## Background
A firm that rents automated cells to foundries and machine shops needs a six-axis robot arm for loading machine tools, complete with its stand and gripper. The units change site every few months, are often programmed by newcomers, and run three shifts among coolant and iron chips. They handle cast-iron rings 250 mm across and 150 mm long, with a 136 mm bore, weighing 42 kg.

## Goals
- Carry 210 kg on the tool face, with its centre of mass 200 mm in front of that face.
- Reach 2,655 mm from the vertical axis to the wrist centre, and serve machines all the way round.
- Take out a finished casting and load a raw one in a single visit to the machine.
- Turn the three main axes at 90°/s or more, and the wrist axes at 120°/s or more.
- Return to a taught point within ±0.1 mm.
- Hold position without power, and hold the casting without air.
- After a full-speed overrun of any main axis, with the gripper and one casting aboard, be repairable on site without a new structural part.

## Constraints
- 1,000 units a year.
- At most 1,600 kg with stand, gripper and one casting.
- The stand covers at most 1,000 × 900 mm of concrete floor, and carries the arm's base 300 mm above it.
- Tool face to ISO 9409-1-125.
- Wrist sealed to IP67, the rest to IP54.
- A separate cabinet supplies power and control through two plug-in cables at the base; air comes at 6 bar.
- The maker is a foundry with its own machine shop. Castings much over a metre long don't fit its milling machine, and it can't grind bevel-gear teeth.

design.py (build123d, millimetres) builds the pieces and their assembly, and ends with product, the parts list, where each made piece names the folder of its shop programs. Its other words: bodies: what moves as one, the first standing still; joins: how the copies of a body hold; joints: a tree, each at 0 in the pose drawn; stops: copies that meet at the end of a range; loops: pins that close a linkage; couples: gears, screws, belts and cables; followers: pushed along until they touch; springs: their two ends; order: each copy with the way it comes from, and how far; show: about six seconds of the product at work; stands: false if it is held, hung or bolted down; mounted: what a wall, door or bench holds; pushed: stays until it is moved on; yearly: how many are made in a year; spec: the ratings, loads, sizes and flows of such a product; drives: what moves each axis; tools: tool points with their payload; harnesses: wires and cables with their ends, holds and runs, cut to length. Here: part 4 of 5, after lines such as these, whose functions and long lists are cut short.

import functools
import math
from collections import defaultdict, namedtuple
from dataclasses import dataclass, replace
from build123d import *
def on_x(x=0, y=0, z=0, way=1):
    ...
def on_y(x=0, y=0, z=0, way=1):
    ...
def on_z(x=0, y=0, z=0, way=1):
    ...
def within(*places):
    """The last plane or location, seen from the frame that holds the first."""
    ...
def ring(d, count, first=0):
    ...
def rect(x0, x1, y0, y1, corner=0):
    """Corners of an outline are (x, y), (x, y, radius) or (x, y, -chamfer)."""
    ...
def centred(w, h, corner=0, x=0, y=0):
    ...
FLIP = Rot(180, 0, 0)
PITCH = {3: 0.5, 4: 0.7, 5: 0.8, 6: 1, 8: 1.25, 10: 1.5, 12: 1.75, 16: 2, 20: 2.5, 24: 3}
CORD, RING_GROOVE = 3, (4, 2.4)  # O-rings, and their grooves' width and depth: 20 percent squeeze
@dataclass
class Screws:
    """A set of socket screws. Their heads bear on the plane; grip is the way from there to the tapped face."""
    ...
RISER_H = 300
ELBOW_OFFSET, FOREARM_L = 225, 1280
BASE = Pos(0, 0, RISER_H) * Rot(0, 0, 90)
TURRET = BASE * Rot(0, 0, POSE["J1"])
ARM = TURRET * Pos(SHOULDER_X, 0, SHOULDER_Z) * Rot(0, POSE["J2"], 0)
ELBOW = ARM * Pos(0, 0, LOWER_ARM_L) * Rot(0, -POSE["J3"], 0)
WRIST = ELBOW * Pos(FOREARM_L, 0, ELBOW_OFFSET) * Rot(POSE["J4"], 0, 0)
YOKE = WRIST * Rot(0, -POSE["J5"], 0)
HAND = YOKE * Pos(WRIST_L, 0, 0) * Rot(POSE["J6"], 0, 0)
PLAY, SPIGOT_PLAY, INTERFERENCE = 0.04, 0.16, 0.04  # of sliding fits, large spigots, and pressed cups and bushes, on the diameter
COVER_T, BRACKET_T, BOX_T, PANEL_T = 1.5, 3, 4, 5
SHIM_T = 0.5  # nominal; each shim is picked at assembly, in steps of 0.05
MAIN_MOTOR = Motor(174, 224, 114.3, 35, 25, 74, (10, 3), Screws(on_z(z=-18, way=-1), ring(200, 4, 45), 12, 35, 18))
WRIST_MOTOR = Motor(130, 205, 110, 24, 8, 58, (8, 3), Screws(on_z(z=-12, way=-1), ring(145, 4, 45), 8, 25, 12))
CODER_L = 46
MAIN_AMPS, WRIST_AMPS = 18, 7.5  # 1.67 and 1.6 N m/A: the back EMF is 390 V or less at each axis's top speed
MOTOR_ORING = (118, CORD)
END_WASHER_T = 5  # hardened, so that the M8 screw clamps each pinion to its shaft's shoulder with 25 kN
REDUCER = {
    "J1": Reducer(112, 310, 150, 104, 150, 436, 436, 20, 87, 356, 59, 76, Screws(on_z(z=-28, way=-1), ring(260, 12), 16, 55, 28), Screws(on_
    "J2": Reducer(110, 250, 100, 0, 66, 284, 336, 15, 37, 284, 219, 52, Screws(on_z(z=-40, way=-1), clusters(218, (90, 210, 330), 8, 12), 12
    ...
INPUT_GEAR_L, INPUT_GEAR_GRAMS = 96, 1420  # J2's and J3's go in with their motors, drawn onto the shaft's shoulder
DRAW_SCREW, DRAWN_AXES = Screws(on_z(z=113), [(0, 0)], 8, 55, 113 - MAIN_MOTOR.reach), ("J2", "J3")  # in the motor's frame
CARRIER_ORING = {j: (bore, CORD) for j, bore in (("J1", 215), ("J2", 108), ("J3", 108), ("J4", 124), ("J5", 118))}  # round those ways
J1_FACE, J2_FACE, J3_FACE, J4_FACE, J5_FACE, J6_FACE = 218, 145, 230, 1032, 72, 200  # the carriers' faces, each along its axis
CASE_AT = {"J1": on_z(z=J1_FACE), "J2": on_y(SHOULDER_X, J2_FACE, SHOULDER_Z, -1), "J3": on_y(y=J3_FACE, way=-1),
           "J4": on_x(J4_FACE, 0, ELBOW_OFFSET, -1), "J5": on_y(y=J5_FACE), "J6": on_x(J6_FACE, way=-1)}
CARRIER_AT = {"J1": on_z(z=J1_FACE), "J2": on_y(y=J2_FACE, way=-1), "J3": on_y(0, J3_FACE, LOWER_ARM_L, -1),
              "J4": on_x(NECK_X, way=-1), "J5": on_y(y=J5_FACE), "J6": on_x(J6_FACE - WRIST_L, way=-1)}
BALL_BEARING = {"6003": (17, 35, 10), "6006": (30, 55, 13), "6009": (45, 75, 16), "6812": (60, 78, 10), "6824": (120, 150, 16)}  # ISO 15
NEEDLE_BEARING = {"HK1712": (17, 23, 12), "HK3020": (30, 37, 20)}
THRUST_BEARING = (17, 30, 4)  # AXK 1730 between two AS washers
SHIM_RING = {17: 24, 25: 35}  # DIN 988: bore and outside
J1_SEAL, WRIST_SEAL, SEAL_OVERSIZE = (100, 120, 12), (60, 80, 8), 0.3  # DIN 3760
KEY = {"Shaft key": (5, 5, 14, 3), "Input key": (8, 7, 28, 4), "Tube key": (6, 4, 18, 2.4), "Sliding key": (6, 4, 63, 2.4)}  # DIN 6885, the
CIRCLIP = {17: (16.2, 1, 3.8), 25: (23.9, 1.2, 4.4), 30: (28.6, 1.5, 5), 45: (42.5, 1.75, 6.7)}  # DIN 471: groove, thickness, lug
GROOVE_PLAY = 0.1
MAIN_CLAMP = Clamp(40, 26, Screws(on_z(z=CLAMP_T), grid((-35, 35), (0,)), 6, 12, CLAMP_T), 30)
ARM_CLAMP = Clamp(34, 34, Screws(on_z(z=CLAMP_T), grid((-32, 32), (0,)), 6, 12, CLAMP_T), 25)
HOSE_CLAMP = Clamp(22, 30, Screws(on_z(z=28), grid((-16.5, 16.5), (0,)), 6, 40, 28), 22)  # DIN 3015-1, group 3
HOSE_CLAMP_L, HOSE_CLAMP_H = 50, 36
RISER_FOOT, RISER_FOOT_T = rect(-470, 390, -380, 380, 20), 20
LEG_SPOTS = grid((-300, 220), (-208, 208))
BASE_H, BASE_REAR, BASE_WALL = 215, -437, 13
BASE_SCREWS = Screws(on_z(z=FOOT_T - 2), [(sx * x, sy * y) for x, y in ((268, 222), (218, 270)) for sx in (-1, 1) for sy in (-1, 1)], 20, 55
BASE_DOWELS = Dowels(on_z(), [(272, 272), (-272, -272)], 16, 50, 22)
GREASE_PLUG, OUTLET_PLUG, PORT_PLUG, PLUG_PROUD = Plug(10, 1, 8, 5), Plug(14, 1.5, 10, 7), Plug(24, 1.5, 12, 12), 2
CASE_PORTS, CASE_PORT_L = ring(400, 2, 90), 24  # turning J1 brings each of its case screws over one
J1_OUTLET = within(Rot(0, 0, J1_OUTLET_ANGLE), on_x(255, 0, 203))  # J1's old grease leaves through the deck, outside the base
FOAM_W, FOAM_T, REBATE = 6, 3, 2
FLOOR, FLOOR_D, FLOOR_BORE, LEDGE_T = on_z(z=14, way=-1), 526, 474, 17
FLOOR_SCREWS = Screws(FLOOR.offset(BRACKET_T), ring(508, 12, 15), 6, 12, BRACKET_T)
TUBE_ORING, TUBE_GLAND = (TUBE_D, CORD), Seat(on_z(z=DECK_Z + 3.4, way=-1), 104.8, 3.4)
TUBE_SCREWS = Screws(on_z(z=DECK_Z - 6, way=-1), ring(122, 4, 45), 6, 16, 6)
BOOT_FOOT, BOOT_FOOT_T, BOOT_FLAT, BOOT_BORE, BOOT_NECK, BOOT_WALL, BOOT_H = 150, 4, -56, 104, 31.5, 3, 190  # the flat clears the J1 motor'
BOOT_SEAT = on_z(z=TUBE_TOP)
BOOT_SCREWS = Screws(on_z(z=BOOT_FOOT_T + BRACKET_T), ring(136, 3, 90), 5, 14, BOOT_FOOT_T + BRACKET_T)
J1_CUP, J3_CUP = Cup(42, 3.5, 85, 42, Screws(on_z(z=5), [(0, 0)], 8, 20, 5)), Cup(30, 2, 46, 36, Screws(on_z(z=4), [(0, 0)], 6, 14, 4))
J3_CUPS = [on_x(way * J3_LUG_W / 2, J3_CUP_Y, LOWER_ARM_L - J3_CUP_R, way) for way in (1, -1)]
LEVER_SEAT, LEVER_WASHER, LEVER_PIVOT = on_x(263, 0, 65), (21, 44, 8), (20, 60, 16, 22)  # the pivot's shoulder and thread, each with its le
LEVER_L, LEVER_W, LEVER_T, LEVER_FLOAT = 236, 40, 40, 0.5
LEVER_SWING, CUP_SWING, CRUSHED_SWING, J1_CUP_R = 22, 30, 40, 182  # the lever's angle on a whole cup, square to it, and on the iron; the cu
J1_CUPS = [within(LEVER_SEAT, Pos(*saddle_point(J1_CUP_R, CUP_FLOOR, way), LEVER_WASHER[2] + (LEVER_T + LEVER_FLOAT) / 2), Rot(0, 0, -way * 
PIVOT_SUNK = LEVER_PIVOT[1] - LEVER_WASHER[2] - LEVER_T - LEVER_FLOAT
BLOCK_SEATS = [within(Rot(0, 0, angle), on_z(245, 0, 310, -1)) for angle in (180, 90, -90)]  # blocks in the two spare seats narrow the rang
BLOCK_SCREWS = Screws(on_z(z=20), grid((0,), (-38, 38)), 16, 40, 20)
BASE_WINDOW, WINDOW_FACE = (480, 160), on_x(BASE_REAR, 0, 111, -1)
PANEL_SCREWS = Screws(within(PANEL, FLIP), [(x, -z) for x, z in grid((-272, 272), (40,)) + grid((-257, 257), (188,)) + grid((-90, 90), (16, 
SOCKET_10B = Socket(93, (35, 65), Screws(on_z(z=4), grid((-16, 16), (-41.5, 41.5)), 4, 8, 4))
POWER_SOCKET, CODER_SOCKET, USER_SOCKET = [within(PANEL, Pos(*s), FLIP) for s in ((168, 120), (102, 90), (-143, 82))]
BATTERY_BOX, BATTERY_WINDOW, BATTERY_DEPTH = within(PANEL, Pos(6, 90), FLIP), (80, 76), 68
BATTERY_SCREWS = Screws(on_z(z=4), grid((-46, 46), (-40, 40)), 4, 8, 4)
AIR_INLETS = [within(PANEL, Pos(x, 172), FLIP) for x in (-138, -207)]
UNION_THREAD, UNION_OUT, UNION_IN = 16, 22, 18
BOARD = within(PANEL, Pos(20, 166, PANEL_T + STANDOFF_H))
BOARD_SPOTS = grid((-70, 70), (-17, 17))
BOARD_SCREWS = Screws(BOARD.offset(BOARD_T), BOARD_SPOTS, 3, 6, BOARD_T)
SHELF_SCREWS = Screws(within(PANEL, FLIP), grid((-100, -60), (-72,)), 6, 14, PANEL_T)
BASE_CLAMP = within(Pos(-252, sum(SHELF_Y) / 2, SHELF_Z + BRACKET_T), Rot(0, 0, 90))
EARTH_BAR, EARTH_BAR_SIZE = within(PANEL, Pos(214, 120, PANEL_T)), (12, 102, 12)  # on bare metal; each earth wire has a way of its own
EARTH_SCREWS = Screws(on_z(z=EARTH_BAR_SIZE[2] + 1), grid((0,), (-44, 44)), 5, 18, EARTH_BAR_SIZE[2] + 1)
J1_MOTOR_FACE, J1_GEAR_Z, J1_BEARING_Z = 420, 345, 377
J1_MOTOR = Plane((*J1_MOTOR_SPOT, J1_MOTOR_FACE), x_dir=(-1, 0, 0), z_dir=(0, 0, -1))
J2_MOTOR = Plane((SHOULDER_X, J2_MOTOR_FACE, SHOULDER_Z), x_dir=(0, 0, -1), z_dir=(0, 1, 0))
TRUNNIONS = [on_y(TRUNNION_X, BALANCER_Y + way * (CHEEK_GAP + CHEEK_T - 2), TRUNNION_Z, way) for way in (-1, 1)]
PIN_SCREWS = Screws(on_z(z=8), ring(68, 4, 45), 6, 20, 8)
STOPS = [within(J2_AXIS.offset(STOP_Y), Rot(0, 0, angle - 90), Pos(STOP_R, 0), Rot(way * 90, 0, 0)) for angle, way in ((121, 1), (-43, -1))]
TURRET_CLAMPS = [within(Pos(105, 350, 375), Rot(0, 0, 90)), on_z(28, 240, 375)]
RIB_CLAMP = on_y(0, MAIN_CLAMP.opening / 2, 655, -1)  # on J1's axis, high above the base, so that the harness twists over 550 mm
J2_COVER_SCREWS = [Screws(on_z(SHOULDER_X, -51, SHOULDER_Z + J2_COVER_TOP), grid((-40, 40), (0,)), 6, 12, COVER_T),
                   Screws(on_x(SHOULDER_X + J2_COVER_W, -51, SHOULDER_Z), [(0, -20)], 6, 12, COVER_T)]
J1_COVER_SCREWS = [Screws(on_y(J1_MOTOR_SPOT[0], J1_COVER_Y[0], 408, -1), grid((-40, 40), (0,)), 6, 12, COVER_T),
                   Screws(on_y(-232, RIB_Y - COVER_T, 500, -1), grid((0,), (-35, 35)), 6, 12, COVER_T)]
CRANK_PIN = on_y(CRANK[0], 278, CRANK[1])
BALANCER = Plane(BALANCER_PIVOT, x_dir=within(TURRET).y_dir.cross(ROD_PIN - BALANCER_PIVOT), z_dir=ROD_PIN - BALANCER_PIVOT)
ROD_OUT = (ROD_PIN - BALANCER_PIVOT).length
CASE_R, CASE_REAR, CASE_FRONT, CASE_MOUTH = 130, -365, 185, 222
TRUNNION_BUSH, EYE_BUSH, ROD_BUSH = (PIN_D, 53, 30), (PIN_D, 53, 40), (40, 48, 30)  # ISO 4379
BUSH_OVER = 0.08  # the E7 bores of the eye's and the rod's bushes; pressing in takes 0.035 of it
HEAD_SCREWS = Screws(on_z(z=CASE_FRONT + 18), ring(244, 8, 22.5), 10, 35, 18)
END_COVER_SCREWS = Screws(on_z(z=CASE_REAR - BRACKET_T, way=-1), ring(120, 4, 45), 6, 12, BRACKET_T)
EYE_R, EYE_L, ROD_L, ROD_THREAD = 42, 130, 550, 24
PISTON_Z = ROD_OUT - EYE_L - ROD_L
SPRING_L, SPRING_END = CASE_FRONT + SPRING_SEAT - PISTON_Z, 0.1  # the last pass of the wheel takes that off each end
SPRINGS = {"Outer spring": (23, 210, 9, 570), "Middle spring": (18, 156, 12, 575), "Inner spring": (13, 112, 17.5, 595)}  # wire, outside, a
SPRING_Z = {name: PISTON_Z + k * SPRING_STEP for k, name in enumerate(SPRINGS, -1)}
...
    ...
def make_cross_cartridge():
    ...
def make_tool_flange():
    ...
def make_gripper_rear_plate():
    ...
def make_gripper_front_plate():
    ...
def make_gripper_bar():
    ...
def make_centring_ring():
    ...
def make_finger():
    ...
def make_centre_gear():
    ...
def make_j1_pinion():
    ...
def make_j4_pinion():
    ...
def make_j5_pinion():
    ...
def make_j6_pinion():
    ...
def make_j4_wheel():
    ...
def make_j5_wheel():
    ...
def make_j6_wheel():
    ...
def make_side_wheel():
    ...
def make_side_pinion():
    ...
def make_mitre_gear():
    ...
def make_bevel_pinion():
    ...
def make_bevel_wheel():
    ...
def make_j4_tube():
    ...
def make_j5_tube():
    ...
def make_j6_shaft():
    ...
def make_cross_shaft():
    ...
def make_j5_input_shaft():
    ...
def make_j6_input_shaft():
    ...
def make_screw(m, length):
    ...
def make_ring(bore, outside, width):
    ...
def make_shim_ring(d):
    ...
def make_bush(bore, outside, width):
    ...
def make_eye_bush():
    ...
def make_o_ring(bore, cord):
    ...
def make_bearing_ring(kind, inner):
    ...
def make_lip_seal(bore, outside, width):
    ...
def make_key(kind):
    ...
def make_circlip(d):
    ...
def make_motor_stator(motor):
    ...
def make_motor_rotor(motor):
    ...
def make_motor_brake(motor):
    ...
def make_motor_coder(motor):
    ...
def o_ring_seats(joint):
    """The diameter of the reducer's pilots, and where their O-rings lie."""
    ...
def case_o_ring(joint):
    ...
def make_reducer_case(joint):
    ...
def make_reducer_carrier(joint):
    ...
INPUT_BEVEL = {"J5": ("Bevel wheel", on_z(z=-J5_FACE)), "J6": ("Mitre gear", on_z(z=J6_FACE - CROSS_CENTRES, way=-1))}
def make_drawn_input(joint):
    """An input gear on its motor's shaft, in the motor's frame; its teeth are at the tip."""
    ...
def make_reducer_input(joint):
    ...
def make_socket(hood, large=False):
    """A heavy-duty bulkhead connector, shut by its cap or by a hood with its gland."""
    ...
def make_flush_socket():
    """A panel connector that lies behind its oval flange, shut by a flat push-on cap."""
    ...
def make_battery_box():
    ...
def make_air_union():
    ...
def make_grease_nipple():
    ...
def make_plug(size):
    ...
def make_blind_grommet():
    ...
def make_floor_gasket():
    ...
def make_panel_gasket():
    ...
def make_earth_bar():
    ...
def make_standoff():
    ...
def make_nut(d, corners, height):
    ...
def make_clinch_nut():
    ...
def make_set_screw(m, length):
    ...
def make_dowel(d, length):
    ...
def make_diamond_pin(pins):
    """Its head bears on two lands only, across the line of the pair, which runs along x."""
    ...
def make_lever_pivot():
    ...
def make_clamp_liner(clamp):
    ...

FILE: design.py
def make_hose_clamp():
    with BuildPart() as clamp:
        pad(on_z(), centred(HOSE_CLAMP_L, HOSE_CLAMP.width, 3), 0, HOSE_CLAMP_H)
        pocket(on_y(z=HOSE_CLAMP_H / 2), HOSE_CLAMP.bore, -20, 20)
        drill(HOSE_CLAMP.screws.clear() + HOSE_CLAMP.screws.sunk(HOSE_CLAMP_H - HOSE_CLAMP.screws.grip))
    return clamp.part


def make_conduit_gland():
    with BuildPart() as gland:
        pad(on_z(), ring(36, 6), 0, 6)
        turned([(0, -11), (GLAND_THREAD / 2, -11, -1), (GLAND_THREAD / 2, 3), (15, 3), (15, GLAND_L, 2), (0, GLAND_L)])
        turned([(0, -11), (9.5, -11), (9.5, 4), (HOSE_CLAMP.bore / 2, 4), (HOSE_CLAMP.bore / 2, GLAND_L), (0, GLAND_L)], mode=Mode.SUBTRACT)
    return gland.part


def jaw_section(play):
    return [(way * (x + play), z) for way in (1, -1) for x, z in [(20, 54 - play), (20, 66 + play), (14, 66 + play), (14, JAW_TOP)][::way]]


JAW_HOLES = FINGER_SCREWS.on(Pos(0, 0, JAW_TOP)).tapped()
CHUCK_PORTS = [within(Rot(0, 0, way * 36), on_x(86, 0, 22)) for way in (1, -1)]
SWITCH_GLAND = on_x(80, 0, 12)  # the lead of the chuck's two jaw switches


def make_chuck_body():
    with BuildPart() as body:
        turned([(0, 0), (76, 0, -1), (76, 48, -2), (52, 48), (52, 76, -2), (0, 76)])
        for angle in JAW_ANGLES:
            pad(within(Rot(0, 0, angle), SIDE_VIEW), [(0, 20), (76, 20), (102, 44), (102, 78, -2), (0, 78)], -28, 28)
        for angle in JAW_ANGLES:
            pocket(within(Rot(0, 0, angle), on_x()), jaw_section(0.03), 40 - JAW_IN, 110)
        for port in [*CHUCK_PORTS, SWITCH_GLAND]:
            pad(port, 12, -12, 0)
        drill(CHUCK_SCREWS.tapped() + CHUCK_DOWELS.loose(10))
    return body.part


def make_chuck_jaw():
    with BuildPart() as jaw:
        pad(on_x(), jaw_section(0), 40, JAW_END)
        drill(JAW_HOLES)
    return jaw.part


VALVE_PORTS = {use: [on_y(x, way * (VALVE_SIZE[1] / 2 + 4), 20, way) for x in xs] for use, way, xs in (("upper", -1, (8, -8, 28)), ("lower", 1, (20, 36, 3)), ("supply", 1, (-36, -16)))}  # each chuck has two hoses and a switch socket


def make_valve_block():
    with BuildPart() as block:
        pad(on_z(), centred(*VALVE_SIZE[:2], 3), 0, VALVE_SIZE[2])
        for port in sum(VALVE_PORTS.values(), []):
            pad(port, 12, -9, 0)
        drill(replace(VALVE_SCREWS, plane=on_z(z=VALVE_SIZE[2])).clear())
    return block.part


def make_workpiece():
    with BuildPart() as work:
        turned([(WORK_BORE / 2, 0, -2), (WORK_D / 2, 0, 6), (WORK_D / 2, WORK_L - 20, 12), (100, WORK_L - 16), (98, WORK_L, -2), (WORK_BORE / 2, WORK_L, -2)])
        pad(on_z(), rect(-112, 112, -192, -174, 4), 5, WORK_L - 15)  # foot
        for x in (-92, 0, 92):
            pad(on_z(), rect(x - 7, x + 7, -180, -76), 12, WORK_L - 28)
    return work.part


# ---------------------------------------------------------------- where the moving parts stand
def meshed(driver, driver_teeth, follower, teeth, contact):
    """The follower's place, turned so that its teeth fit the driver's at the contact point, and the ratio of their turns."""
    angles = [math.degrees(math.atan2(p.Y, p.X)) for p in (driver.to_local_coords(contact), follower.to_local_coords(contact))]
    sense = math.copysign(1, driver.z_dir.cross(contact - driver.origin).dot(follower.z_dir.cross(contact - follower.origin)))
    return within(follower, Rot(0, 0, angles[1] - (180 + sense * angles[0] * driver_teeth) / teeth)), sense * driver_teeth / teeth


def spur_mesh(driver, driver_name, follower, name):
    return meshed(driver, SPURS[driver_name].teeth, follower, SPURS[name].teeth, (driver.origin + follower.origin) / 2)


def bevel_mesh(driver, driver_name, follower):
    gear = BEVELS[driver_name]
    return meshed(driver, gear.teeth, follower, gear.mate, driver.origin + driver.z_dir + follower.z_dir)


CASE_LINK = {"J1": TURRET, "J2": TURRET, "J3": ELBOW, "J4": ELBOW, "J5": YOKE, "J6": YOKE}
CARRIER_LINK = {"J1": BASE, "J2": ARM, "J3": ARM, "J4": WRIST, "J5": WRIST, "J6": HAND}
CASES = {j: within(CASE_LINK[j], CASE_AT[j]) for j in REDUCER}
CARRIERS = {j: within(CARRIER_LINK[j], CARRIER_AT[j]) for j in REDUCER}
MOTORS = {"J1": within(TURRET, J1_MOTOR), "J2": within(TURRET, J2_MOTOR), "J3": within(ELBOW, J3_MOTOR), **{j: within(ELBOW, m) for j, m in WRIST_MOTORS.items()}}
MAIN_AXES, WRIST_AXES = ("J1", "J2", "J3"), ("J4", "J5", "J6")
GRIPPER = within(HAND, TOOL_FACE)

SPINDLE, RATIO = {}, {}  # for each body that spins: its place, with z along its axis and x toward its key, and its turns for one of the body that it drives
SPINDLE["J1 gear"], SPINDLE["J2 rotor"], SPINDLE["J3 rotor"], SPINDLE["J4 tube"] = within(TURRET, on_z(z=J1_GEAR_Z)), MOTORS["J2"], MOTORS["J3"], within(ELBOW, FOREARM_AXIS)
SPINDLE["J5 input"], SPINDLE["J6 input"] = [within(CASES[j], INPUT_BEVEL[j][1]) for j in ("J5", "J6")]
SPINDLE["J5 tube"], RATIO["J5 tube"] = bevel_mesh(SPINDLE["J5 input"], "Bevel wheel", within(WRIST, on_x(way=-1)))
SPINDLE["front cross shaft"], RATIO["front cross shaft"] = bevel_mesh(SPINDLE["J6 input"], "Mitre gear", within(YOKE, CROSS_AXES[1]))
SPINDLE["rear cross shaft"], RATIO["rear cross shaft"] = spur_mesh(SPINDLE["front cross shaft"], "Side pinion", within(YOKE, CROSS_AXES[0]), "Side wheel")
SPINDLE["J6 shaft"], RATIO["J6 shaft"] = bevel_mesh(SPINDLE["rear cross shaft"], "Mitre gear", within(WRIST, on_x(way=-1)))
MOTOR_DRIVES = {"J1": ("J1 gear", "Centre gear"), "J4": ("J4 tube", "J4 wheel"), "J5": ("J5 tube", "J5 wheel"), "J6": ("J6 shaft", "J6 wheel")}
for axis, (driven, wheel) in MOTOR_DRIVES.items():
    SPINDLE[f"{axis} rotor"], RATIO[f"{axis} rotor"] = spur_mesh(SPINDLE[driven], wheel, MOTORS[axis], f"{axis} pinion")
CROSS_SHAFTS = [SPINDLE["rear cross shaft"], SPINDLE["front cross shaft"]]
J4_LINE = SPINDLE["J4 tube"]
J5_LINE, J6_LINE = [within(SPINDLE[body].offset(FOREARM_L), FLIP) for body in ("J5 tube", "J6 shaft")]
SHAFT_LINES = {"J4 tube": ("J4 tube", J4_LINE), "J5 tube": ("J5 tube", J5_LINE), "J6 shaft": ("J6 shaft", J6_LINE),  # for each body: its shaft, and where that lies
               **{body: ("Cross shaft", SPINDLE[body]) for body in ("rear cross shaft", "front cross shaft")}, **{body: (f"{body} shaft", SPINDLE[body]) for body in ("J5 input", "J6 input")}}
INPUTS = {j: Plane(CASES[j].origin, x_dir=SPINDLE[body].x_dir, z_dir=CASES[j].z_dir)
          for j, body in (("J1", "J1 gear"), ("J4", "J4 tube"), ("J5", "J5 input"), ("J6", "J6 input"))}
PINIONS = {j: SPINDLE[f"{j} rotor"].offset((MAIN_MOTOR if j == "J1" else WRIST_MOTOR).shoulder) for j in MOTOR_DRIVES}
PINION_ENDS = {j: place.offset(gear_length(SPURS[f"{j} pinion"])) for j, place in PINIONS.items()}
JAWS = [within(GRIPPER, chuck, Rot(0, 0, angle)) for chuck in CHUCKS for angle in JAW_ANGLES]
GREASE_LINK = {"Turret": ("turret", TURRET), "Lower arm": ("lower arm", ARM), "Arm pin": ("lower arm", within(ARM, CRANK_PIN)), "Elbow housing": ("elbow", ELBOW), "Forearm": ("elbow", ELBOW),
               "Wrist adapter": ("wrist", within(WRIST, ADAPTER)), "Wrist housing": ("wrist", WRIST), "J5 cap": ("yoke", CASES["J5"]), "Side cover": ("yoke", YOKE), "Wrist yoke": ("yoke", YOKE), "J6 reducer carrier": ("hand", CARRIERS["J6"])}

FITTINGS = defaultdict(list)  # for each small part: the body and the place of each copy
for body, (name, line) in SHAFT_LINES.items():
    shaft = SHAFTS[name]
    for kind, z in shaft.keys:
        FITTINGS[kind].append((body, within(line, Pos(shaft.d / 2 - KEY[kind][3], 0, z))))
    for z, way in shaft.clips:
        FITTINGS[f"Circlip {shaft.d}"].append((body, line.offset(z - CIRCLIP[shaft.d][1] * (way < 0))))
    for kind, z in shaft.needles:
        FITTINGS[f"Needle bearing {kind}"].append((body, line.offset(z)))
FITTINGS["Needle bearing HK1712"].append(("elbow", J4_LINE.offset(TAIL_X)))
FITTINGS["Thrust bearing"] = [("J6 shaft", J6_LINE.offset(x)) for x in THRUST_X]
FITTINGS["Shim ring 17"] = [*[("J6 shaft", J6_LINE.offset(x)) for x in (THRUST_X[0] - SHIM_T, THRUST_X[1] + THRUST_BEARING[2])], ("J6 input", SPINDLE["J6 input"].offset(CROSS_FRONT))]
FITTINGS["Shim ring 25"] = [("J5 input", SPINDLE["J5 input"].offset(BEVELS["Bevel wheel"].back))]
FITTINGS["Steady screw"] = [("J5 tube", within(J5_LINE, face)) for face in STEADY_SCREWS]
FITTINGS["Forearm washer"] = [("elbow", within(place).offset(-FOREARM_WASHER[2])) for place in FOREARM_SCREWS.places(ELBOW)]
FITTINGS["Forearm dowel"] = [("elbow", place) for place in FOREARM_DOWELS.places(ELBOW)]
FITTINGS["Base dowel"], FITTINGS["Base diamond pin"] = [[("base", place)] for place in BASE_DOWELS.places(BASE)]
FITTINGS["Bar dowel"] = [("hand", place) for pins in (*REAR_DOWELS, FRONT_DOWELS) for place in pins.places(GRIPPER)]
FITTINGS["Chuck dowel"], FITTINGS["Chuck diamond pin"] = [[("hand", CHUCK_DOWELS.places(GRIPPER, chuck)[k]) for chuck in CHUCKS] for k in (0, 1)]
FITTINGS["Blind grommet"] = [("base", within(BASE, FLOOR, Pos(*s))) for s in CASE_PORTS]
FITTINGS["Port plug"] = [("base", within(BASE, on_z(*s, BASE_H - CASE_PORT_L, -1))) for s in CASE_PORTS]
FITTINGS["Outlet plug"] = [("base", within(BASE, J1_OUTLET))]
FITTINGS["J1 crush cup"] = [("base", within(BASE, seat)) for seat in J1_CUPS]
FITTINGS["J3 crush cup"] = [("lower arm", within(ARM, seat)) for seat in J3_CUPS]
for name, (body, frame) in GREASE_LINK.items():
    for port in GREASE[name]:
        FITTINGS[f"Grease {port.fitting}"].append((body, within(frame, port.face)))

LEVER = within(BASE, LEVER_SEAT.offset(LEVER_WASHER[2] + LEVER_FLOAT / 2), Rot(0, 0, LEVER_SWING))
EYE = within(BALANCER, Pos(0, 0, ROD_OUT), SIDE_VIEW)
MAIN_CLAMPS = [within(BASE, BASE_CLAMP), within(TURRET, RIB_CLAMP)]
SLEEVE_CLAMPS = [within(TURRET, TURRET_CLAMPS[0]), *[within(ARM, c) for c in ARM_CLAMPS], within(ELBOW, ELBOW_CLAMP), within(TURRET, TURRET_CLAMPS[1])]
HOSE_CLAMPS = [*[within(ELBOW, c) for c in RAIL_CLAMPS], within(GRIPPER, HAND_CLAMP)]
EARTH_STUDS = [within(place) for place in EARTH_SCREWS.places(BASE, EARTH_BAR) + ARM_EARTH_SCREW.places(ARM)]
UNIONS = [*[within(BASE, a) for a in AIR_INLETS], within(ELBOW, AIR_OUTLET)]

SCREWS = {  # name: the body that carries them, and their sets
    "Base screw": ("base", [BASE_SCREWS.on(BASE)]),
    "Tube screw": ("base", [TUBE_SCREWS.on(BASE)]),
    "Panel screw": ("base", [PANEL_SCREWS.on(BASE)]),
    "Shelf screw": ("base", [SHELF_SCREWS.on(BASE)]),
    "Earth screw": ("base", [EARTH_SCREWS.on(BASE, EARTH_BAR)]),
    "Floor screw": ("base", [FLOOR_SCREWS.on(BASE)]),
    "J1 cup screw": ("base", [J1_CUP.screws.on(BASE, seat) for seat in J1_CUPS]),
    "Board screw": ("base", [BOARD_SCREWS.on(BASE)]),
    "Base socket screw": ("base", [BATTERY_SCREWS.on(BASE, BATTERY_BOX), *[size.screws.on(BASE, s) for s, size in BASE_SOCKETS]]),
    "Base clamp screw": ("base", [MAIN_CLAMP.screws.on(MAIN_CLAMPS[0])]),
    **{f"{j} case screw": (body, [REDUCER[j].case_screws.on(CASES[j])]) for j, body in zip(REDUCER, ("turret", "turret", "elbow", "elbow", "yoke", "yoke"))},
    **{f"{j} carrier screw": (body, [REDUCER[j].carrier_screws.on(CARRIERS[j])]) for j, body in zip(REDUCER, ("base", "lower arm", "lower arm", "wrist", "wrist", "hand"))},
    "Centre gear screw": ("J1 gear", [CENTRE_SCREWS.on(SPINDLE["J1 gear"])]),
    **{f"{j} pinion screw": (f"{j} rotor", [Screws(end.offset(END_WASHER_T), [(0, 0)], 8, PINION_SCREW_L[j], END_WASHER_T)]) for j, end in PINION_ENDS.items()},
    **{f"{j} draw screw": (f"{j} rotor", [DRAW_SCREW.on(SPINDLE[f"{j} rotor"])]) for j in DRAWN_AXES},
    "Turret motor screw": ("turret", [MAIN_MOTOR.screws.on(MOTORS[j]) for j in ("J1", "J2")]),
    "J3 motor screw": ("elbow", [MAIN_MOTOR.screws.on(MOTORS["J3"])]),
    "Wrist motor screw": ("elbow", [WRIST_MOTOR.screws.on(MOTORS[j]) for j in WRIST_AXES]),
    "Stop block screw": ("turret", [BLOCK_SCREWS.on(TURRET, BLOCK_SEATS[0])]),
    "Boot screw": ("turret", [BOOT_SCREWS.on(TURRET, BOOT_SEAT)]),
    "Turret clamp screw": ("turret", [*[ARM_CLAMP.screws.on(TURRET, c) for c in TURRET_CLAMPS], MAIN_CLAMP.screws.on(MAIN_CLAMPS[1])]),
    "J1 cover screw": ("turret", [s.on(TURRET) for s in J1_COVER_SCREWS]),
    "J2 cover screw": ("turret", [s.on(TURRET) for s in J2_COVER_SCREWS]),
    "Trunnion screw": ("turret", [PIN_SCREWS.on(TURRET, t) for t in TRUNNIONS]),
    "Balancer head screw": ("balancer", [HEAD_SCREWS.on(BALANCER)]),
    "Guide tube screw": ("balancer", [GUIDE_SCREWS.on(BALANCER.offset(CASE_FRONT))]),
    "Balancer cover screw": ("balancer", [END_COVER_SCREWS.on(BALANCER)]),
    "Arm pin screw": ("lower arm", [PIN_SCREWS.on(ARM, CRANK_PIN)]),
    "J3 cup screw": ("lower arm", [J3_CUP.screws.on(ARM, seat) for seat in J3_CUPS]),
    "Arm clamp screw": ("lower arm", [ARM_PLATE_SCREWS.on(ARM), ARM_SPARE_SCREWS.on(ARM), *[ARM_CLAMP.screws.on(c) for c in SLEEVE_CLAMPS[1:3]]]),
    "Arm earth screw": ("lower arm", [ARM_EARTH_SCREW.on(ARM)]),
    "Forearm screw": ("elbow", [FOREARM_SCREWS.on(ELBOW)]),
    "Retainer screw": ("elbow", [RETAINER_SCREWS.on(ELBOW)]),
    "Neck screw": ("wrist", [NECK_SCREWS.on(WRIST, on_x())]),
    "Wrist screw": ("wrist", [WRIST_SCREWS.on(WRIST, ADAPTER)]),
    "Elbow clamp screw": ("elbow", [ARM_CLAMP.screws.on(SLEEVE_CLAMPS[3])]),
    "Socket box screw": ("elbow", [BOX_SCREWS.on(ELBOW)]),
    "Elbow socket screw": ("elbow", [SOCKET_10B.screws.on(ELBOW, s) for s in (TOOL_SOCKET, BLIND_SOCKET)]),
    "Elbow cover screw": ("elbow", [s.on(ELBOW) for s in ELBOW_COVER_SCREWS]),
    "Rail screw": ("elbow", [HOSE_CLAMP.screws.on(c) for c in HOSE_CLAMPS[:3]]),
    "Cartridge screw": ("yoke", [CROSS_SCREWS.on(YOKE, axis) for axis in CROSS_AXES]),
    "Side cover screw": ("yoke", [SIDE_SCREWS.on(YOKE)]),
    "Tool screw": ("hand", [TOOL_SCREWS.on(GRIPPER)]),
    "Beam screw": ("hand", [BEAM_SCREWS.on(GRIPPER)]),
    "Chuck screw": ("hand", [CHUCK_SCREWS.on(GRIPPER, c) for c in CHUCKS]),
    "Valve screw": ("hand", [VALVE_SCREWS.on(GRIPPER)]),
    "Hand clamp screw": ("hand", [HOSE_CLAMP.screws.on(c) for c in HOSE_CLAMPS[3:]]),
    "Finger screw": (None, [FINGER_SCREWS.on(jaw.offset(JAW_TOP)) for jaw in JAWS]),
}
CLINCH_NUTS = [place for name in ("Shelf screw", "Base clamp screw") for place in clinch_places(*SCREWS[name][1])]


def at(*places):
    return within(*places).location


def each(places, piece):
    return [at(place) * piece for place in places]


def screws(name):
    return [place * make_screw(s.m, s.length) for s in SCREWS[name][1] for place in s.places()]


def seal_rings(joint):
    return each([CASES[joint].offset(z) for z in o_ring_seats(joint)[1]], make_o_ring(*case_o_ring(joint)))


def face_ring(face, size):
    return at(face.offset(CORD / 2 - RING_GROOVE[1])) * make_o_ring(*size)


def carrier_ring(joint):
    return face_ring(within(CARRIERS[joint], FLIP), CARRIER_ORING[joint])


def fitted(name, piece):
    return each([place for _, place in FITTINGS[name]], piece)


BEARINGS = {"6824": [within(TURRET, on_z(z=J1_BEARING_Z))], "6009": [J4_LINE.offset(WHEEL_X["J4"][1])],
            "6006": [J5_LINE.offset(FOREARM_L + x) for x in NECK_BEARINGS], "6812": [within(WRIST, SIDE_VIEW.offset(PIVOT_FACE - 19))],
            "6003": [line.offset(z) for line in CROSS_SHAFTS for z in (CROSS_FRONT, CROSS_BACK - 10)]}

if __name__ == "__main__":
    assembly = Compound(children=[
        at(BASE, Pos(0, 0, -RISER_H)) * make_riser_foot(),  # Riser foot-1
        *each([within(BASE, Pos(x, y, RISER_FOOT_T - RISER_H)) for x, y in LEG_SPOTS], make_riser_leg()),  # Riser leg
        BASE * make_riser_top(),  # Riser top-1
        BASE * make_base(),  # Base-1
        *fitted("Base dowel", make_dowel(BASE_DOWELS.d, BASE_DOWELS.length)),  # Base dowel
        *fitted("Base diamond pin", make_diamond_pin(BASE_DOWELS)),  # Base diamond pin
        at(LEVER) * make_stop_lever(),  # Stop lever-1
        *fitted("J1 crush cup", make_j1_crush_cup()),  # J1 crush cup
        at(BASE, LEVER_SEAT) * make_ring(*LEVER_WASHER),  # Lever washer-1
        at(BASE, LEVER_SEAT.offset(-PIVOT_SUNK)) * make_lever_pivot(),  # Lever pivot-1
        BASE * make_cable_tube(),  # Cable tube-1
        BASE * make_tube_liner(),  # Tube liner-1
        BASE * make_floor_plate(),  # Floor plate-1
        at(BASE, FLOOR.offset(-REBATE)) * make_floor_gasket(),  # Floor gasket-1
        at(BASE, WINDOW_FACE.offset(-REBATE)) * make_panel_gasket(),  # Panel gasket-1
        *fitted("Blind grommet", make_blind_grommet()),  # Blind grommet
        *fitted("Port plug", make_plug(PORT_PLUG)),  # Port plug
        *fitted("Outlet plug", make_plug(OUTLET_PLUG)),  # Outlet plug
        at(BASE, TUBE_GLAND.floor.offset(TUBE_GLAND.height / 2)) * make_o_ring(*TUBE_ORING),  # Tube seal ring-1
        BASE * make_connector_plate(),  # Connector plate-1
        BASE * make_harness_shelf(),  # Harness shelf-1
        at(BASE, BOARD) * make_coder_board(),  # Coder board-1
        *each([within(BASE, BOARD, Pos(*s)) for s in BOARD_SPOTS], make_standoff()),  # Standoff
        at(BASE, EARTH_BAR) * make_earth_bar(),  # Earth bar-1
        *each([stud.offset(-1) for stud in EARTH_STUDS], make_ring(5.3, 10, 1)),  # Earth washer
        at(BASE, BATTERY_BOX) * make_battery_box(),  # Battery box-1
        at(BASE, POWER_SOCKET) * make_socket(hood=True, large=True),  # Power connector-1
        at(BASE, CODER_SOCKET) * make_socket(hood=True),  # Coder connector-1
        at(BASE, USER_SOCKET) * make_flush_socket(),  # User socket-1
        at(ELBOW, BLIND_SOCKET) * make_socket(hood=False),  # Elbow socket-1
        at(ELBOW, TOOL_SOCKET) * make_socket(hood=True),  # Tool connector-1
        *each(UNIONS, make_air_union()),  # Air union
        *each([within(u.offset(-t), FLIP) for u, t in zip(UNIONS, (PANEL_T, PANEL_T, BOX_T))], make_nut(UNION_THREAD, 22, 5)),  # Union nut
        *each(CLINCH_NUTS, make_clinch_nut()),  # Clinch nut
        TURRET * make_turret(),  # Turret-1
        TURRET * make_j1_cover(),  # J1 cover-1
        TURRET * make_j2_cover(),  # J2 cover-1
        at(TURRET, BOOT_SEAT) * make_j1_boot(),  # J1 boot-1
        at(TURRET, BOOT_SEAT.offset(BOOT_FOOT_T)) * make_boot_ring(),  # Boot ring-1
        at(TURRET, BLOCK_SEATS[0]) * make_stop_block(),  # Stop block-1
        *each([within(TURRET, s) for s in STOPS], make_stop_pad()),  # Stop pad
        at(TURRET, on_z(z=J1_BEARING_Z + 29, way=-1)) * make_lip_seal(*J1_SEAL),  # J1 seal-1
        at(SPINDLE["J1 gear"]) * make_centre_gear(),  # Centre gear-1
        at(BALANCER) * make_balancer_case(),  # Balancer case-1
        at(BALANCER.offset(CASE_FRONT)) * make_balancer_head(),  # Balancer head-1
        at(BALANCER) * make_balancer_cover(),  # Balancer cover-1
        at(BALANCER.offset(PISTON_Z)) * make_balancer_rod(),  # Balancer rod-1
        at(BALANCER.offset(PISTON_Z)) * make_spring_plate(),  # Spring plate-1
        at(BALANCER.offset(PISTON_Z + PISTON_BACK), FLIP) * make_nut(ROD_THREAD, 41.5, 24),  # Rod nut-1
        at(BALANCER.offset(SPRING_Z["Outer spring"] - SPRING_END)) * make_outer_spring(),  # Outer spring-1
        at(BALANCER.offset(SPRING_Z["Middle spring"] - SPRING_END)) * make_middle_spring(),  # Middle spring-1
        at(BALANCER.offset(SPRING_Z["Inner spring"] - SPRING_END)) * make_inner_spring(),  # Inner spring-1
        at(BALANCER.offset(CASE_FRONT)) * make_guide_tube(),  # Guide tube-1
        at(BALANCER.offset(GUIDE_Z)) * make_spring_guide(),  # Spring guide-1
        at(BALANCER.offset(GUIDE_Z), GUIDE_LOCK.offset(-2 - PLAY / 2)) * make_set_screw(6, 10),  # Guide set screw-1
        at(EYE) * make_rod_eye(),  # Rod eye-1
        at(EYE.offset(-EYE_BUSH[2] / 2)) * make_eye_bush(),  # Eye bush-1
        at(EYE, EYE_LOCK) * make_set_screw(6, 8),  # Eye set screw-1
        *each([BALANCER.offset(CASE_FRONT + z) for z in ROD_BUSHES], make_bush(ROD_BUSH[0] + BUSH_OVER, *ROD_BUSH[1:])),  # Rod bush
        *each([within(BALANCER, face.offset(-TRUNNION_BUSH[2])) for face in BUSH_FACES], make_bush(*TRUNNION_BUSH)),  # Trunnion bush
        *each([within(TURRET, t) for t in TRUNNIONS], make_trunnion_pin()),  # Trunnion pin
        at(ARM, CRANK_PIN) * make_arm_pin(),  # Arm pin-1
        ARM * make_lower_arm(),  # Lower arm-1
        *fitted("J3 crush cup", make_j3_crush_cup()),  # J3 crush cup
        ARM * make_harness_plate(),  # Harness plate-1
        *each(MAIN_CLAMPS, make_main_clamp()),  # Main clamp
        *each(MAIN_CLAMPS, make_clamp_liner(MAIN_CLAMP)),  # Clamp liner
        *each(SLEEVE_CLAMPS, make_arm_clamp()),  # Arm clamp
        *each(SLEEVE_CLAMPS, make_clamp_liner(ARM_CLAMP)),  # Arm liner
        ELBOW * make_elbow_housing(),  # Elbow housing-1
        ELBOW * make_elbow_cover(),  # Elbow cover-1
        ELBOW * make_socket_box(),  # Socket box-1
        ELBOW * make_forearm(),  # Forearm-1
        *fitted("Forearm dowel", make_diamond_pin(FOREARM_DOWELS)),  # Forearm dowel
        *fitted("Forearm washer", make_ring(*FOREARM_WASHER)),  # Forearm washer
        at(ELBOW, RETAINER_SCREWS.plane.offset(-BRACKET_T)) * make_bearing_retainer(),  # Bearing retainer-1
        face_ring(within(ELBOW, FOREARM_SPIGOT_CUT.floor), FOREARM_ORING),  # Forearm seal ring-1
        at(ELBOW, J4_SEAL_AT) * make_lip_seal(*WRIST_SEAL),  # J4 seal-1
        ELBOW * make_hose_rail(),  # Hose rail-1
        *each(HOSE_CLAMPS, make_hose_clamp()),  # Hose clamp
        at(GRIPPER, CONDUIT_GLAND) * make_conduit_gland(),  # Conduit gland-1
        WRIST * make_wrist_housing(),  # Wrist housing-1
        at(WRIST, ADAPTER) * make_wrist_adapter(),  # Wrist adapter-1
        face_ring(within(WRIST, ADAPTER.offset(ADAPTER_T)), ADAPTER_ORING),  # Adapter seal ring-1
        at(WRIST, WRIST_BUFFER) * make_wrist_buffer(),  # Wrist buffer-1
        at(WRIST, on_x()) * make_neck_cartridge(),  # Neck cartridge-1
        at(WRIST, on_x(NECK_FLOOR)) * make_neck_shim(),  # Neck shim-1
        at(WRIST, on_y(y=-PIVOT_FACE)) * make_lip_seal(*WRIST_SEAL),  # J5 seal-1
        YOKE * make_wrist_yoke(),  # Wrist yoke-1
        at(YOKE, SIDE) * make_side_gasket(),  # Side gasket-1
        YOKE * make_side_cover(),  # Side cover-1
        at(CASES["J5"]) * make_j5_cap(),  # J5 cap-1
        *each([within(YOKE, axis) for axis in CROSS_AXES], make_cross_cartridge()),  # Cross cartridge
        *each([within(YOKE, axis.offset(SIDE_FLOOR)) for axis in CROSS_AXES], make_cross_shim()),  # Cross shim
        at(YOKE, CROSS_GLAND.floor.offset(CROSS_GLAND.height / 2)) * make_o_ring(*CROSS_ORING),  # Cartridge seal ring-1
        at(GRIPPER) * make_tool_flange(),  # Tool flange-1
        at(PINIONS["J1"]) * make_j1_pinion(),  # J1 pinion-1
        at(PINIONS["J4"]) * make_j4_pinion(),  # J4 pinion-1
        at(PINIONS["J5"]) * make_j5_pinion(),  # J5 pinion-1
        at(PINIONS["J6"]) * make_j6_pinion(),  # J6 pinion-1
        at(PINION_ENDS["J1"]) * make_ring(8.4, 44, END_WASHER_T),  # Large end washer-1
        *each([PINION_ENDS[j] for j in WRIST_AXES], make_ring(8.4, 30, END_WASHER_T)),  # End washer
        at(J4_LINE) * make_j4_tube(),  # J4 tube-1
        at(J5_LINE) * make_j5_tube(),  # J5 tube-1
        at(J5_LINE.offset(STEADY_X)) * make_ring(STEADY_BUSH[0] + 2 * PLAY, *STEADY_BUSH[1:]),  # Steady bush-1
        *fitted("Steady screw", make_set_screw(4, 5)),  # Steady screw
        at(J6_LINE) * make_j6_shaft(),  # J6 shaft-1
        *each(CROSS_SHAFTS, make_cross_shaft()),  # Cross shaft
        at(SPINDLE["J5 input"]) * make_j5_input_shaft(),  # J5 input shaft-1
        at(SPINDLE["J6 input"]) * make_j6_input_shaft(),  # J6 input shaft-1
        at(J4_LINE.offset(WHEEL_X["J4"][1]), FLIP) * make_j4_wheel(),  # J4 wheel-1
        at(J5_LINE.offset(WHEEL_X["J5"][1]), FLIP) * make_j5_wheel(),  # J5 wheel-1
        at(J6_LINE.offset(WHEEL_X["J6"][0])) * make_j6_wheel(),  # J6 wheel-1
        at(CROSS_SHAFTS[0].offset(CROSS_BACK)) * make_side_wheel(),  # Side wheel-1
        at(CROSS_SHAFTS[1].offset(CROSS_BACK)) * make_side_pinion(),  # Side pinion-1
        at(SPINDLE["J5 tube"]) * make_bevel_pinion(),  # Bevel pinion-1
        at(SPINDLE["J5 input"]) * make_bevel_wheel(),  # Bevel wheel-1
        *each([SPINDLE["J6 shaft"], *CROSS_SHAFTS, SPINDLE["J6 input"]], make_mitre_gear()),  # Mitre gear
        *fitted("Shaft key", make_key("Shaft key")),  # Shaft key
        *fitted("Input key", make_key("Input key")),  # Input key
        *fitted("Tube key", make_key("Tube key")),  # Tube key
        *fitted("Sliding key", make_key("Sliding key")),  # Sliding key
        *fitted("Circlip 17", make_circlip(17)),  # Circlip 17
        *fitted("Circlip 25", make_circlip(25)),  # Circlip 25
        *fitted("Circlip 30", make_circlip(30)),  # Circlip 30
        *fitted("Circlip 45", make_circlip(45)),  # Circlip 45
        *fitted("Shim ring 17", make_shim_ring(17)),  # Shim ring 17
        *fitted("Shim ring 25", make_shim_ring(25)),  # Shim ring 25
        *fitted("Thrust bearing", make_ring(THRUST_BEARING[0] + PLAY, *THRUST_BEARING[1:])),  # Thrust bearing
        *fitted("Needle bearing HK1712", make_ring(*NEEDLE_BEARING["HK1712"])),  # Needle bearing HK1712
        *fitted("Needle bearing HK3020", make_ring(*NEEDLE_BEARING["HK3020"])),  # Needle bearing HK3020
        *each(BEARINGS["6003"], make_bearing_ring("6003", inner=True)),  # Bearing 6003 inner
        *each(BEARINGS["6003"], make_bearing_ring("6003", inner=False)),  # Bearing 6003 outer
        *each(BEARINGS["6006"], make_bearing_ring("6006", inner=True)),  # Bearing 6006 inner
        *each(BEARINGS["6006"], make_bearing_ring("6006", inner=False)),  # Bearing 6006 outer
        *each(BEARINGS["6009"], make_bearing_ring("6009", inner=True)),  # Bearing 6009 inner
        *each(BEARINGS["6009"], make_bearing_ring("6009", inner=False)),  # Bearing 6009 outer

        *each(BEARINGS["6812"], make_bearing_ring("6812", inner=True)),  # Bearing 6812 inner
        *each(BEARINGS["6812"], make_bearing_ring("6812", inner=False)),  # Bearing 6812 outer
        *each(BEARINGS["6824"], make_bearing_ring("6824", inner=True)),  # Bearing 6824 inner
        *each(BEARINGS["6824"], make_bearing_ring("6824", inner=False)),  # Bearing 6824 outer
        *each([MOTORS[j] for j in MAIN_AXES], make_motor_stator(MAIN_MOTOR)),  # Main motor stator
        *each([SPINDLE[f"{j} rotor"] for j in MAIN_AXES], make_motor_rotor(MAIN_MOTOR)),  # Main motor rotor
        *each([MOTORS[j].offset(CODER_L - MAIN_MOTOR.length) for j in MAIN_AXES], make_motor_brake(MAIN_MOTOR)),  # Main motor brake
        *each([MOTORS[j] for j in MAIN_AXES], make_motor_coder(MAIN_MOTOR)),  # Main motor encoder
        *each([MOTORS[j] for j in WRIST_AXES], make_motor_stator(WRIST_MOTOR)),  # Wrist motor stator
        *each([SPINDLE[f"{j} rotor"] for j in WRIST_AXES], make_motor_rotor(WRIST_MOTOR)),  # Wrist motor rotor
        *each([MOTORS[j].offset(CODER_L - WRIST_MOTOR.length) for j in WRIST_AXES], make_motor_brake(WRIST_MOTOR)),  # Wrist motor brake
        *each([MOTORS[j] for j in WRIST_AXES], make_motor_coder(WRIST_MOTOR)),  # Wrist motor encoder
        *[face_ring(m, MOTOR_ORING) for m in MOTORS.values()],  # Motor seal ring
        at(CASES["J1"]) * make_reducer_case("J1"),  # J1 reducer case-1
        at(CARRIERS["J1"]) * make_reducer_carrier("J1"),  # J1 reducer carrier-1
        at(INPUTS["J1"]) * make_reducer_input("J1"),  # J1 reducer input-1
        *seal_rings("J1"),  # J1 seal ring
        carrier_ring("J1"),  # J1 carrier ring-1
        at(CASES["J2"]) * make_reducer_case("J2"),  # J2 reducer case-1
        at(CARRIERS["J2"]) * make_reducer_carrier("J2"),  # J2 reducer carrier-1
        at(SPINDLE["J2 rotor"]) * make_drawn_input("J2"),  # J2 reducer input-1
        *seal_rings("J2"),  # J2 seal ring
        carrier_ring("J2"),  # J2 carrier ring-1
        at(CASES["J3"]) * make_reducer_case("J3"),  # J3 reducer case-1
        at(CARRIERS["J3"]) * make_reducer_carrier("J3"),  # J3 reducer carrier-1
        at(SPINDLE["J3 rotor"]) * make_drawn_input("J3"),  # J3 reducer input-1
        *seal_rings("J3"),  # J3 seal ring
        carrier_ring("J3"),  # J3 carrier ring-1
        at(CASES["J4"]) * make_reducer_case("J4"),  # J4 reducer case-1
        at(CARRIERS["J4"]) * make_reducer_carrier("J4"),  # J4 reducer carrier-1
        at(INPUTS["J4"]) * make_reducer_input("J4"),  # J4 reducer input-1
        *seal_rings("J4"),  # J4 seal ring
        carrier_ring("J4"),  # J4 carrier ring-1
        at(CASES["J5"]) * make_reducer_case("J5"),  # J5 reducer case-1
        at(CARRIERS["J5"]) * make_reducer_carrier("J5"),  # J5 reducer carrier-1
        at(INPUTS["J5"]) * make_reducer_input("J5"),  # J5 reducer input-1
        *seal_rings("J5"),  # J5 seal ring
        carrier_ring("J5"),  # J5 carrier ring-1
        at(CASES["J6"]) * make_reducer_case("J6"),  # J6 reducer case-1
        at(CARRIERS["J6"]) * make_reducer_carrier("J6"),  # J6 reducer carrier-1
        at(INPUTS["J6"]) * make_reducer_input("J6"),  # J6 reducer input-1
        *seal_rings("J6"),  # J6 seal ring
        *fitted("Grease nipple", make_grease_nipple()),  # Grease nipple
        *fitted("Grease plug", make_plug(GREASE_PLUG)),  # Grease plug
        at(GRIPPER) * make_centring_ring(),  # Centring ring-1
        at(GRIPPER, Pos(*DOWEL_SPOT, -DOWEL[1] / 2)) * make_dowel(*DOWEL),  # Dowel-1
        at(GRIPPER) * make_gripper_rear_plate(),  # Gripper rear plate-1
        at(GRIPPER) * make_gripper_front_plate(),  # Gripper front plate-1
        *each([within(GRIPPER, bar) for bar in BARS], make_gripper_bar()),  # Gripper bar
        *fitted("Bar dowel", make_dowel(CHUCK_DOWELS.d, CHUCK_DOWELS.length)),  # Bar dowel
        *fitted("Chuck dowel", make_dowel(CHUCK_DOWELS.d, CHUCK_DOWELS.length)),  # Chuck dowel
        *fitted("Chuck diamond pin", make_diamond_pin(CHUCK_DOWELS)),  # Chuck diamond pin
        at(GRIPPER, VALVE) * make_valve_block(),  # Valve block-1
        *each([within(GRIPPER, c) for c in CHUCKS], make_chuck_body()),  # Chuck body
        *each(JAWS, make_chuck_jaw()),  # Chuck jaw
        *each([jaw.offset(JAW_TOP) for jaw in JAWS], make_finger()),  # Finger
        at(GRIPPER, Pos(0, -CHUCK_Y, BEAM_H + JAW_TOP + FINGER_FOOT_H)) * make_workpiece(),  # Workpiece-1
        *screws("Base screw"),  # Base screw
        *screws("Tube screw"),  # Tube screw
        *screws("Panel screw"),  # Panel screw
        *screws("Shelf screw"),  # Shelf screw
        *screws("Earth screw"),  # Earth screw
        *screws("Floor screw"),  # Floor screw
        *screws("Boot screw"),  # Boot screw
        *screws("J1 cup screw"),  # J1 cup screw
        *screws("J3 cup screw"),  # J3 cup screw
        *screws("Board screw"),  # Board screw
        *screws("Base socket screw"),  # Base socket screw
        *screws("Base clamp screw"),  # Base clamp screw
        *screws("J1 case screw"),  # J1 case screw
        *screws("J2 case screw"),  # J2 case screw
        *screws("J3 case screw"),  # J3 case screw
        *screws("J4 case screw"),  # J4 case screw
        *screws("J5 case screw"),  # J5 case screw
        *screws("J6 case screw"),  # J6 case screw
        *screws("J1 carrier screw"),  # J1 carrier screw
        *screws("J2 carrier screw"),  # J2 carrier screw
        *screws("J3 carrier screw"),  # J3 carrier screw
        *screws("J4 carrier screw"),  # J4 carrier screw
        *screws("J5 carrier screw"),  # J5 carrier screw
        *screws("J6 carrier screw"),  # J6 carrier screw
        *screws("Centre gear screw"),  # Centre gear screw
        *screws("J1 pinion screw"),  # J1 pinion screw
        *screws("J2 draw screw"),  # J2 draw screw
        *screws("J3 draw screw"),  # J3 draw screw
        *screws("J4 pinion screw"),  # J4 pinion screw
        *screws("J5 pinion screw"),  # J5 pinion screw
        *screws("J6 pinion screw"),  # J6 pinion screw
        *screws("Turret motor screw"),  # Turret motor screw
        *screws("J3 motor screw"),  # J3 motor screw
        *screws("Wrist motor screw"),  # Wrist motor screw
        *screws("Stop block screw"),  # Stop block screw
        *screws("Turret clamp screw"),  # Turret clamp screw
        *screws("J1 cover screw"),  # J1 cover screw
        *screws("J2 cover screw"),  # J2 cover screw
        *screws("Trunnion screw"),  # Trunnion screw
        *screws("Balancer head screw"),  # Balancer head screw
        *screws("Guide tube screw"),  # Guide tube screw
        *screws("Balancer cover screw"),  # Balancer cover screw
        *screws("Arm pin screw"),  # Arm pin screw
        *screws("Arm clamp screw"),  # Arm clamp screw
        *screws("Arm earth screw"),  # Arm earth screw
        *screws("Forearm screw"),  # Forearm screw
        *screws("Retainer screw"),  # Retainer screw
        *screws("Neck screw"),  # Neck screw
        *screws("Wrist screw"),  # Wrist screw
        *screws("Elbow clamp screw"),  # Elbow clamp screw
        *screws("Socket box screw"),  # Socket box screw
        *screws("Elbow socket screw"),  # Elbow socket screw
        *screws("Elbow cover screw"),  # Elbow cover screw
        *screws("Rail screw"),  # Rail screw
        *screws("Cartridge screw"),  # Cartridge screw
        *screws("Side cover screw"),  # Side cover screw
        *screws("Tool screw"),  # Tool screw
        *screws("Beam screw"),  # Beam screw
        *screws("Chuck screw"),  # Chuck screw
        *screws("Valve screw"),  # Valve screw
        *screws("Hand clamp screw"),  # Hand clamp screw
        *screws("Finger screw"),  # Finger screw
    ])

# ---------------------------------------------------------------- the product
YELLOW, DARK, ORANGE = "#e6c800 paint", "#303230 paint", "#e08a00 paint"
IRON, ALLOY, SHEET_STEEL, GEAR_STEEL, MILD, ALUMINIUM = "ductile iron", "aluminium A356", "steel DC01", "case-hardening steel 16MnCr5", "mild steel S235", "aluminium 6061-T6"
MADE = {name: (material, finish) for material, finish, names in [
    (MILD, ORANGE, ["Riser foot", "Riser leg", "Riser top"]),
    (IRON, DARK, ["Base"]),
    (IRON, YELLOW, ["Turret", "Lower arm", "Balancer case", "Wrist housing"]),
    (ALLOY, YELLOW, ["Elbow housing", "Forearm", "Wrist yoke", "J5 cap"]),
    (SHEET_STEEL, DARK, ["Connector plate", "Floor plate", "Boot ring", "Harness shelf", "Hose rail"]),
    (SHEET_STEEL, YELLOW, ["J1 cover", "J2 cover", "Elbow cover", "Socket box", "Harness plate", "Main clamp", "Arm clamp", "Balancer cover"]),
    (ALUMINIUM, YELLOW, ["Side cover"]),
    (ALUMINIUM, "#8c9088 anodised aluminium", ["Gripper rear plate", "Gripper front plate"]),
    (ALUMINIUM, "aluminium", ["Gripper bar"]),
    (GEAR_STEEL, "steel", [*SPURS, *BEVELS]),
    ("hardened shaft steel", "steel", ["J5 tube", "J6 shaft"]),
    ("alloy steel 42CrMo4", "steel", ["Cross shaft", "J5 input shaft", "J6 input shaft"]),
    ("hardened shaft steel", "chrome", ["Balancer rod"]),
    ("alloy steel 42CrMo4", "blackened steel", ["Trunnion pin", "Arm pin"]),
    ("steel C45", "steel", ["J4 tube", "Cable tube", "Neck cartridge", "Cross cartridge", "Spring plate", "Centring ring"]),
    ("steel C45", "blackened steel", ["Tool flange", "Rod eye", "Stop block", "Stop lever"]),
    (SHEET_STEEL, "steel", ["Bearing retainer", "Neck shim", "Cross shim"]),
    ("acetal (POM)", "white plastic", ["Spring guide", "Tube liner"]),
    (MILD, "blackened steel", ["J1 crush cup", "J3 crush cup"]),
    ("steel C45", "zinc steel", ["Finger"]),
    ("steel C45", YELLOW, ["Balancer head", "Guide tube", "Wrist adapter"]),
    ("spring steel", "blackened steel", list(SPRINGS)),
    ("rubber NBR", "black rubber", ["Stop pad", "Wrist buffer", "J1 boot"]),
    ("FR4", "green", ["Coder board"]),
    ("card", "grey", ["Side gasket"]),  # oil-proof gasket paper
] for name in names}


def copies(name, *numbers):
    return [f"{name}-{n}" for n in numbers]


def fittings(name, body):
    return [f"{name}-{n}" for n, (owner, _) in enumerate(FITTINGS[name], 1) if owner == body]


def screw_sets(name):
    """Each set of that screw, with the names of its copies."""
    sets = SCREWS[name][1]
    firsts = [1 + sum(len(s.spots) for s in sets[:k]) for k in range(len(sets))]
    return [(s, copies(name, *range(first, first + len(s.spots)))) for s, first in zip(sets, firsts)]


def threads(holes):
    return [{"male": False, "d": h.tap, "pitch": h.pitch, "from": h.at, "to": h.at + h.way * h.thread} for h in holes if h.tap]


def thread(d, start, end, male=True, fine=0):
    return {"male": male, "d": d, "pitch": fine or PITCH[d], "from": [0, 0, start], "to": [0, 0, end]}


def bought(name, grams, material="steel", finish="steel", **more):
    return {"bought": name, "grams": grams, "material": material, "finish": finish, **more}


def o_ring(bore, cord):
    return {"bought": f"ORING {bore}x{cord}", "material": "rubber NBR"}


pieces = {name: {"folder": name.lower().replace(" ", "_"), "material": material, "finish": finish} for name, (material, finish) in MADE.items()}
pieces["Balancer rod"]["threads"] = [thread(ROD_THREAD, ROD_END, -14), thread(ROD_THREAD, ROD_L + 32, ROD_L + 6)]
pieces["Rod eye"]["threads"] = threads(ROD_EYE.holes)
for name, (_, sets) in SCREWS.items():
    pieces[name] = {"bought": f"ISO4762 M{sets[0].m}x{sets[0].length}", "finish": "blackened steel"}  # class 12.9; all but the earth screws are set with thread locker
for size, motor, rating, grams in (("Main", MAIN_MOTOR, f"5.5 kW, stall torque 30 N m at {MAIN_AMPS} A, up to", (12500, 6500, 3400, 600)),
                                   ("Wrist", WRIST_MOTOR, f"2.7 kW, stall torque 12 N m at {WRIST_AMPS} A, up to", (6400, 3100, 1600, 400))):
    unit = f"AC servo motor 400 V {rating} 4000 rpm, flange {motor.square}, with 90 V spring brake and absolute encoder"
    pieces[f"{size} motor stator"] = bought(unit, grams[0], finish="black paint")
    pieces[f"{size} motor rotor"] = bought(unit, grams[1], threads=[thread(8, motor.reach, motor.reach - 22, False)])
    pieces[f"{size} motor brake"] = bought(unit, grams[2])
    pieces[f"{size} motor encoder"] = bought(unit, grams[3], "PBT-GF30", "#a01c2c plastic")
for axis, unit in REDUCER.items():
    name = f"{'hollow ' * bool(unit.bore)}cycloidal reducer {unit.flange} mm, ratio {unit.ratio}, with main bearings and output seal{', its keyed input sleeve on two bearings of its own' * (axis in INPUT_BEVEL)}"
    gear = INPUT_GEAR_GRAMS if axis in DRAWN_AXES else unit.kg * 40
    pieces[f"{axis} reducer case"] = bought(name, unit.kg * 400, finish="black paint")
    pieces[f"{axis} reducer carrier"] = bought(name, unit.kg * 600 - gear, finish="blackened steel", threads=threads(unit.carrier_screws.tapped()))
    pieces[f"{axis} reducer input"] = bought(name, gear)
    pieces[f"{axis} seal ring"] = o_ring(*case_o_ring(axis))
for axis, size in CARRIER_ORING.items():
    pieces[f"{axis} carrier ring"] = o_ring(*size)
pieces["J1 reducer input"]["threads"] = threads(CENTRE_SCREWS.on(Pos(0, 0, J1_GEAR_Z - J1_FACE)).tapped(14))
pieces["J6 reducer carrier"]["threads"] += threads(grease_holes("J6 reducer carrier"))
for kind, (width, height, length, _) in KEY.items():
    pieces[kind] = bought(f"parallel key DIN6885{'-3' * (height == 4)} A {width} x {height} x {length}", round(width * height * length / 135, 1), "steel C45")
for d, outside in SHIM_RING.items():
    pieces[f"Shim ring {d}"] = bought(f"shim ring {d} x {outside} x {SHIM_T}, steel, DIN 988", round((outside ** 2 - d ** 2) / 325, 1))
for name, pins in (("Base dowel", BASE_DOWELS), ("Bar dowel", CHUCK_DOWELS), ("Chuck dowel", CHUCK_DOWELS)):
    pieces[name] = {"bought": f"ISO2338 {pins.d}x{pins.length}"}
for name, pins in (("Base diamond pin", BASE_DOWELS), ("Forearm dowel", FOREARM_DOWELS), ("Chuck diamond pin", CHUCK_DOWELS)):
    pieces[name] = bought(f"diamond dowel pin {pins.d} x {pins.length}, hardened, with taper nose and a shank ground to m6", round(pins.d ** 2 * pins.length / 210, 1))
for kind, (bore, outside, width) in BALL_BEARING.items():
    for race in ("inner", "outer"):
        pieces[f"Bearing {kind} {race}"] = bought(f"deep-groove ball bearing {kind}{'-2RS' * (kind in ('6006', '6009'))} C3, {bore} x {outside} x {width}", round((outside ** 2 - bore ** 2) * width / 470), "bearing steel 100Cr6")
for kind, (bore, outside, width) in NEEDLE_BEARING.items():
    pieces[f"Needle bearing {kind}"] = bought(f"drawn cup needle bearing {kind}, {bore} x {outside} x {width}", round((outside ** 2 - bore ** 2) * width / 240))
for d, (groove, thick, _) in CIRCLIP.items():
    pieces[f"Circlip {d}"] = bought(f"shaft circlip DIN 471 {d} x {thick}, groove {groove} x {thick + GROOVE_PLAY:g}", round(d * d / 270, 1), "spring steel", "blackened steel", flexible=True)
CHUCK = "three-jaw centric gripper with its pneumatic cylinder, size 160, 8 mm a jaw, 11700 N at 6 bar, with spring-held grip and two 24 V PNP jaw switches (released, gripping) on one lead"
pieces.update({
    "Motor seal ring": o_ring(*MOTOR_ORING), "Tube seal ring": o_ring(*TUBE_ORING), "Forearm seal ring": o_ring(*FOREARM_ORING), "Cartridge seal ring": o_ring(*CROSS_ORING), "Adapter seal ring": o_ring(*ADAPTER_ORING),
    "J1 seal": bought("rotary shaft seal {} x {} x {}, type A".format(*J1_SEAL), 70, "rubber FKM", "black rubber"),
    **{name: bought("rotary shaft seal {} x {} x {}, type A".format(*WRIST_SEAL), 28, "rubber FKM", "black rubber") for name in ("J4 seal", "J5 seal")},
    "Thrust bearing": bought("needle thrust bearing AXK1730 with two AS1730 washers, {} x {} x {}".format(*THRUST_BEARING), 12, "bearing steel 100Cr6"),
    "Forearm washer": bought("hardened washer EN 14399-6, {} x {} x {}".format(*FOREARM_WASHER), 7, finish="blackened steel"),
    "Lever washer": bought("thick washer DIN 7349, {} x {} x {}".format(*LEVER_WASHER), 74, finish="zinc steel"),
    "Lever pivot": bought("shoulder screw {} x {}, M{}, ISO 7379, 12.9".format(*LEVER_PIVOT), 200, finish="blackened steel", threads=[thread(LEVER_PIVOT[2], 0, -LEVER_PIVOT[3])]),
    **{name: bought(f"split rubber cable block with flared lips, for a {clamp.opening} mm saddle, bore {clamp.bore}", 35, "rubber NBR", "black rubber") for name, clamp in (("Clamp liner", MAIN_CLAMP), ("Arm liner", ARM_CLAMP))},
    "Steady screw": {"bought": "ISO4026 M4x5", "finish": "blackened steel"},
    "Guide set screw": {"bought": "ISO4026 M6x10", "finish": "blackened steel"},
    "End washer": bought(f"shaft end washer 8.4 x 30 x {END_WASHER_T}, hardened to 45 HRC", 26),
    "Large end washer": bought(f"shaft end washer 8.4 x 44 x {END_WASHER_T}, hardened to 45 HRC", 58),
    "Earth washer": bought("serrated lock washer DIN 6798 A 5.3, for an earth point", 0.3, "spring steel", "zinc steel"),
    "Clinch nut": {"bought": "CLINCH M6", "finish": "zinc steel"},
    "Eye set screw": {"bought": "ISO4026 M6x8", "finish": "blackened steel"},
    "Dowel": {"bought": "ISO2338 {}x{}".format(*DOWEL)},
    "Rod nut": bought("self-locking hexagon nut DIN 985 M24, class 10", 115, threads=[thread(ROD_THREAD, 0, 24, False)]),
    "Trunnion bush": bought("graphite-plugged bronze bush {} x {} x {}".format(*TRUNNION_BUSH), 160, "phosphor bronze", "bronze"),
    "Eye bush": bought("graphite-plugged bronze bush {} E7 x {} x {}, with grease groove".format(*EYE_BUSH), 210, "phosphor bronze", "bronze"),
    "Rod bush": bought("graphite-plugged bronze bush {} E7 x {} x {}".format(*ROD_BUSH), 145, "phosphor bronze", "bronze"),
    "Steady bush": bought("oil-filled sintered bronze bush {} E7 x {} f7 x {}".format(*STEADY_BUSH), 23, "sintered bronze", "bronze"),
    "Grease nipple": bought("grease nipple DIN 71412 A M10 x 1", 8, finish="zinc steel", threads=[thread(GREASE_THREAD, 0, -6, fine=GREASE_PITCH)]),
    **{name: bought(f"taper screw plug DIN 906 M{size.m} x {size.pitch}", grams, finish="blackened steel", threads=[thread(size.m, PLUG_PROUD, PLUG_PROUD - size.length, fine=size.pitch)])
       for name, size, grams in (("Grease plug", GREASE_PLUG, 4), ("Outlet plug", OUTLET_PLUG, 10), ("Port plug", PORT_PLUG, 35))},
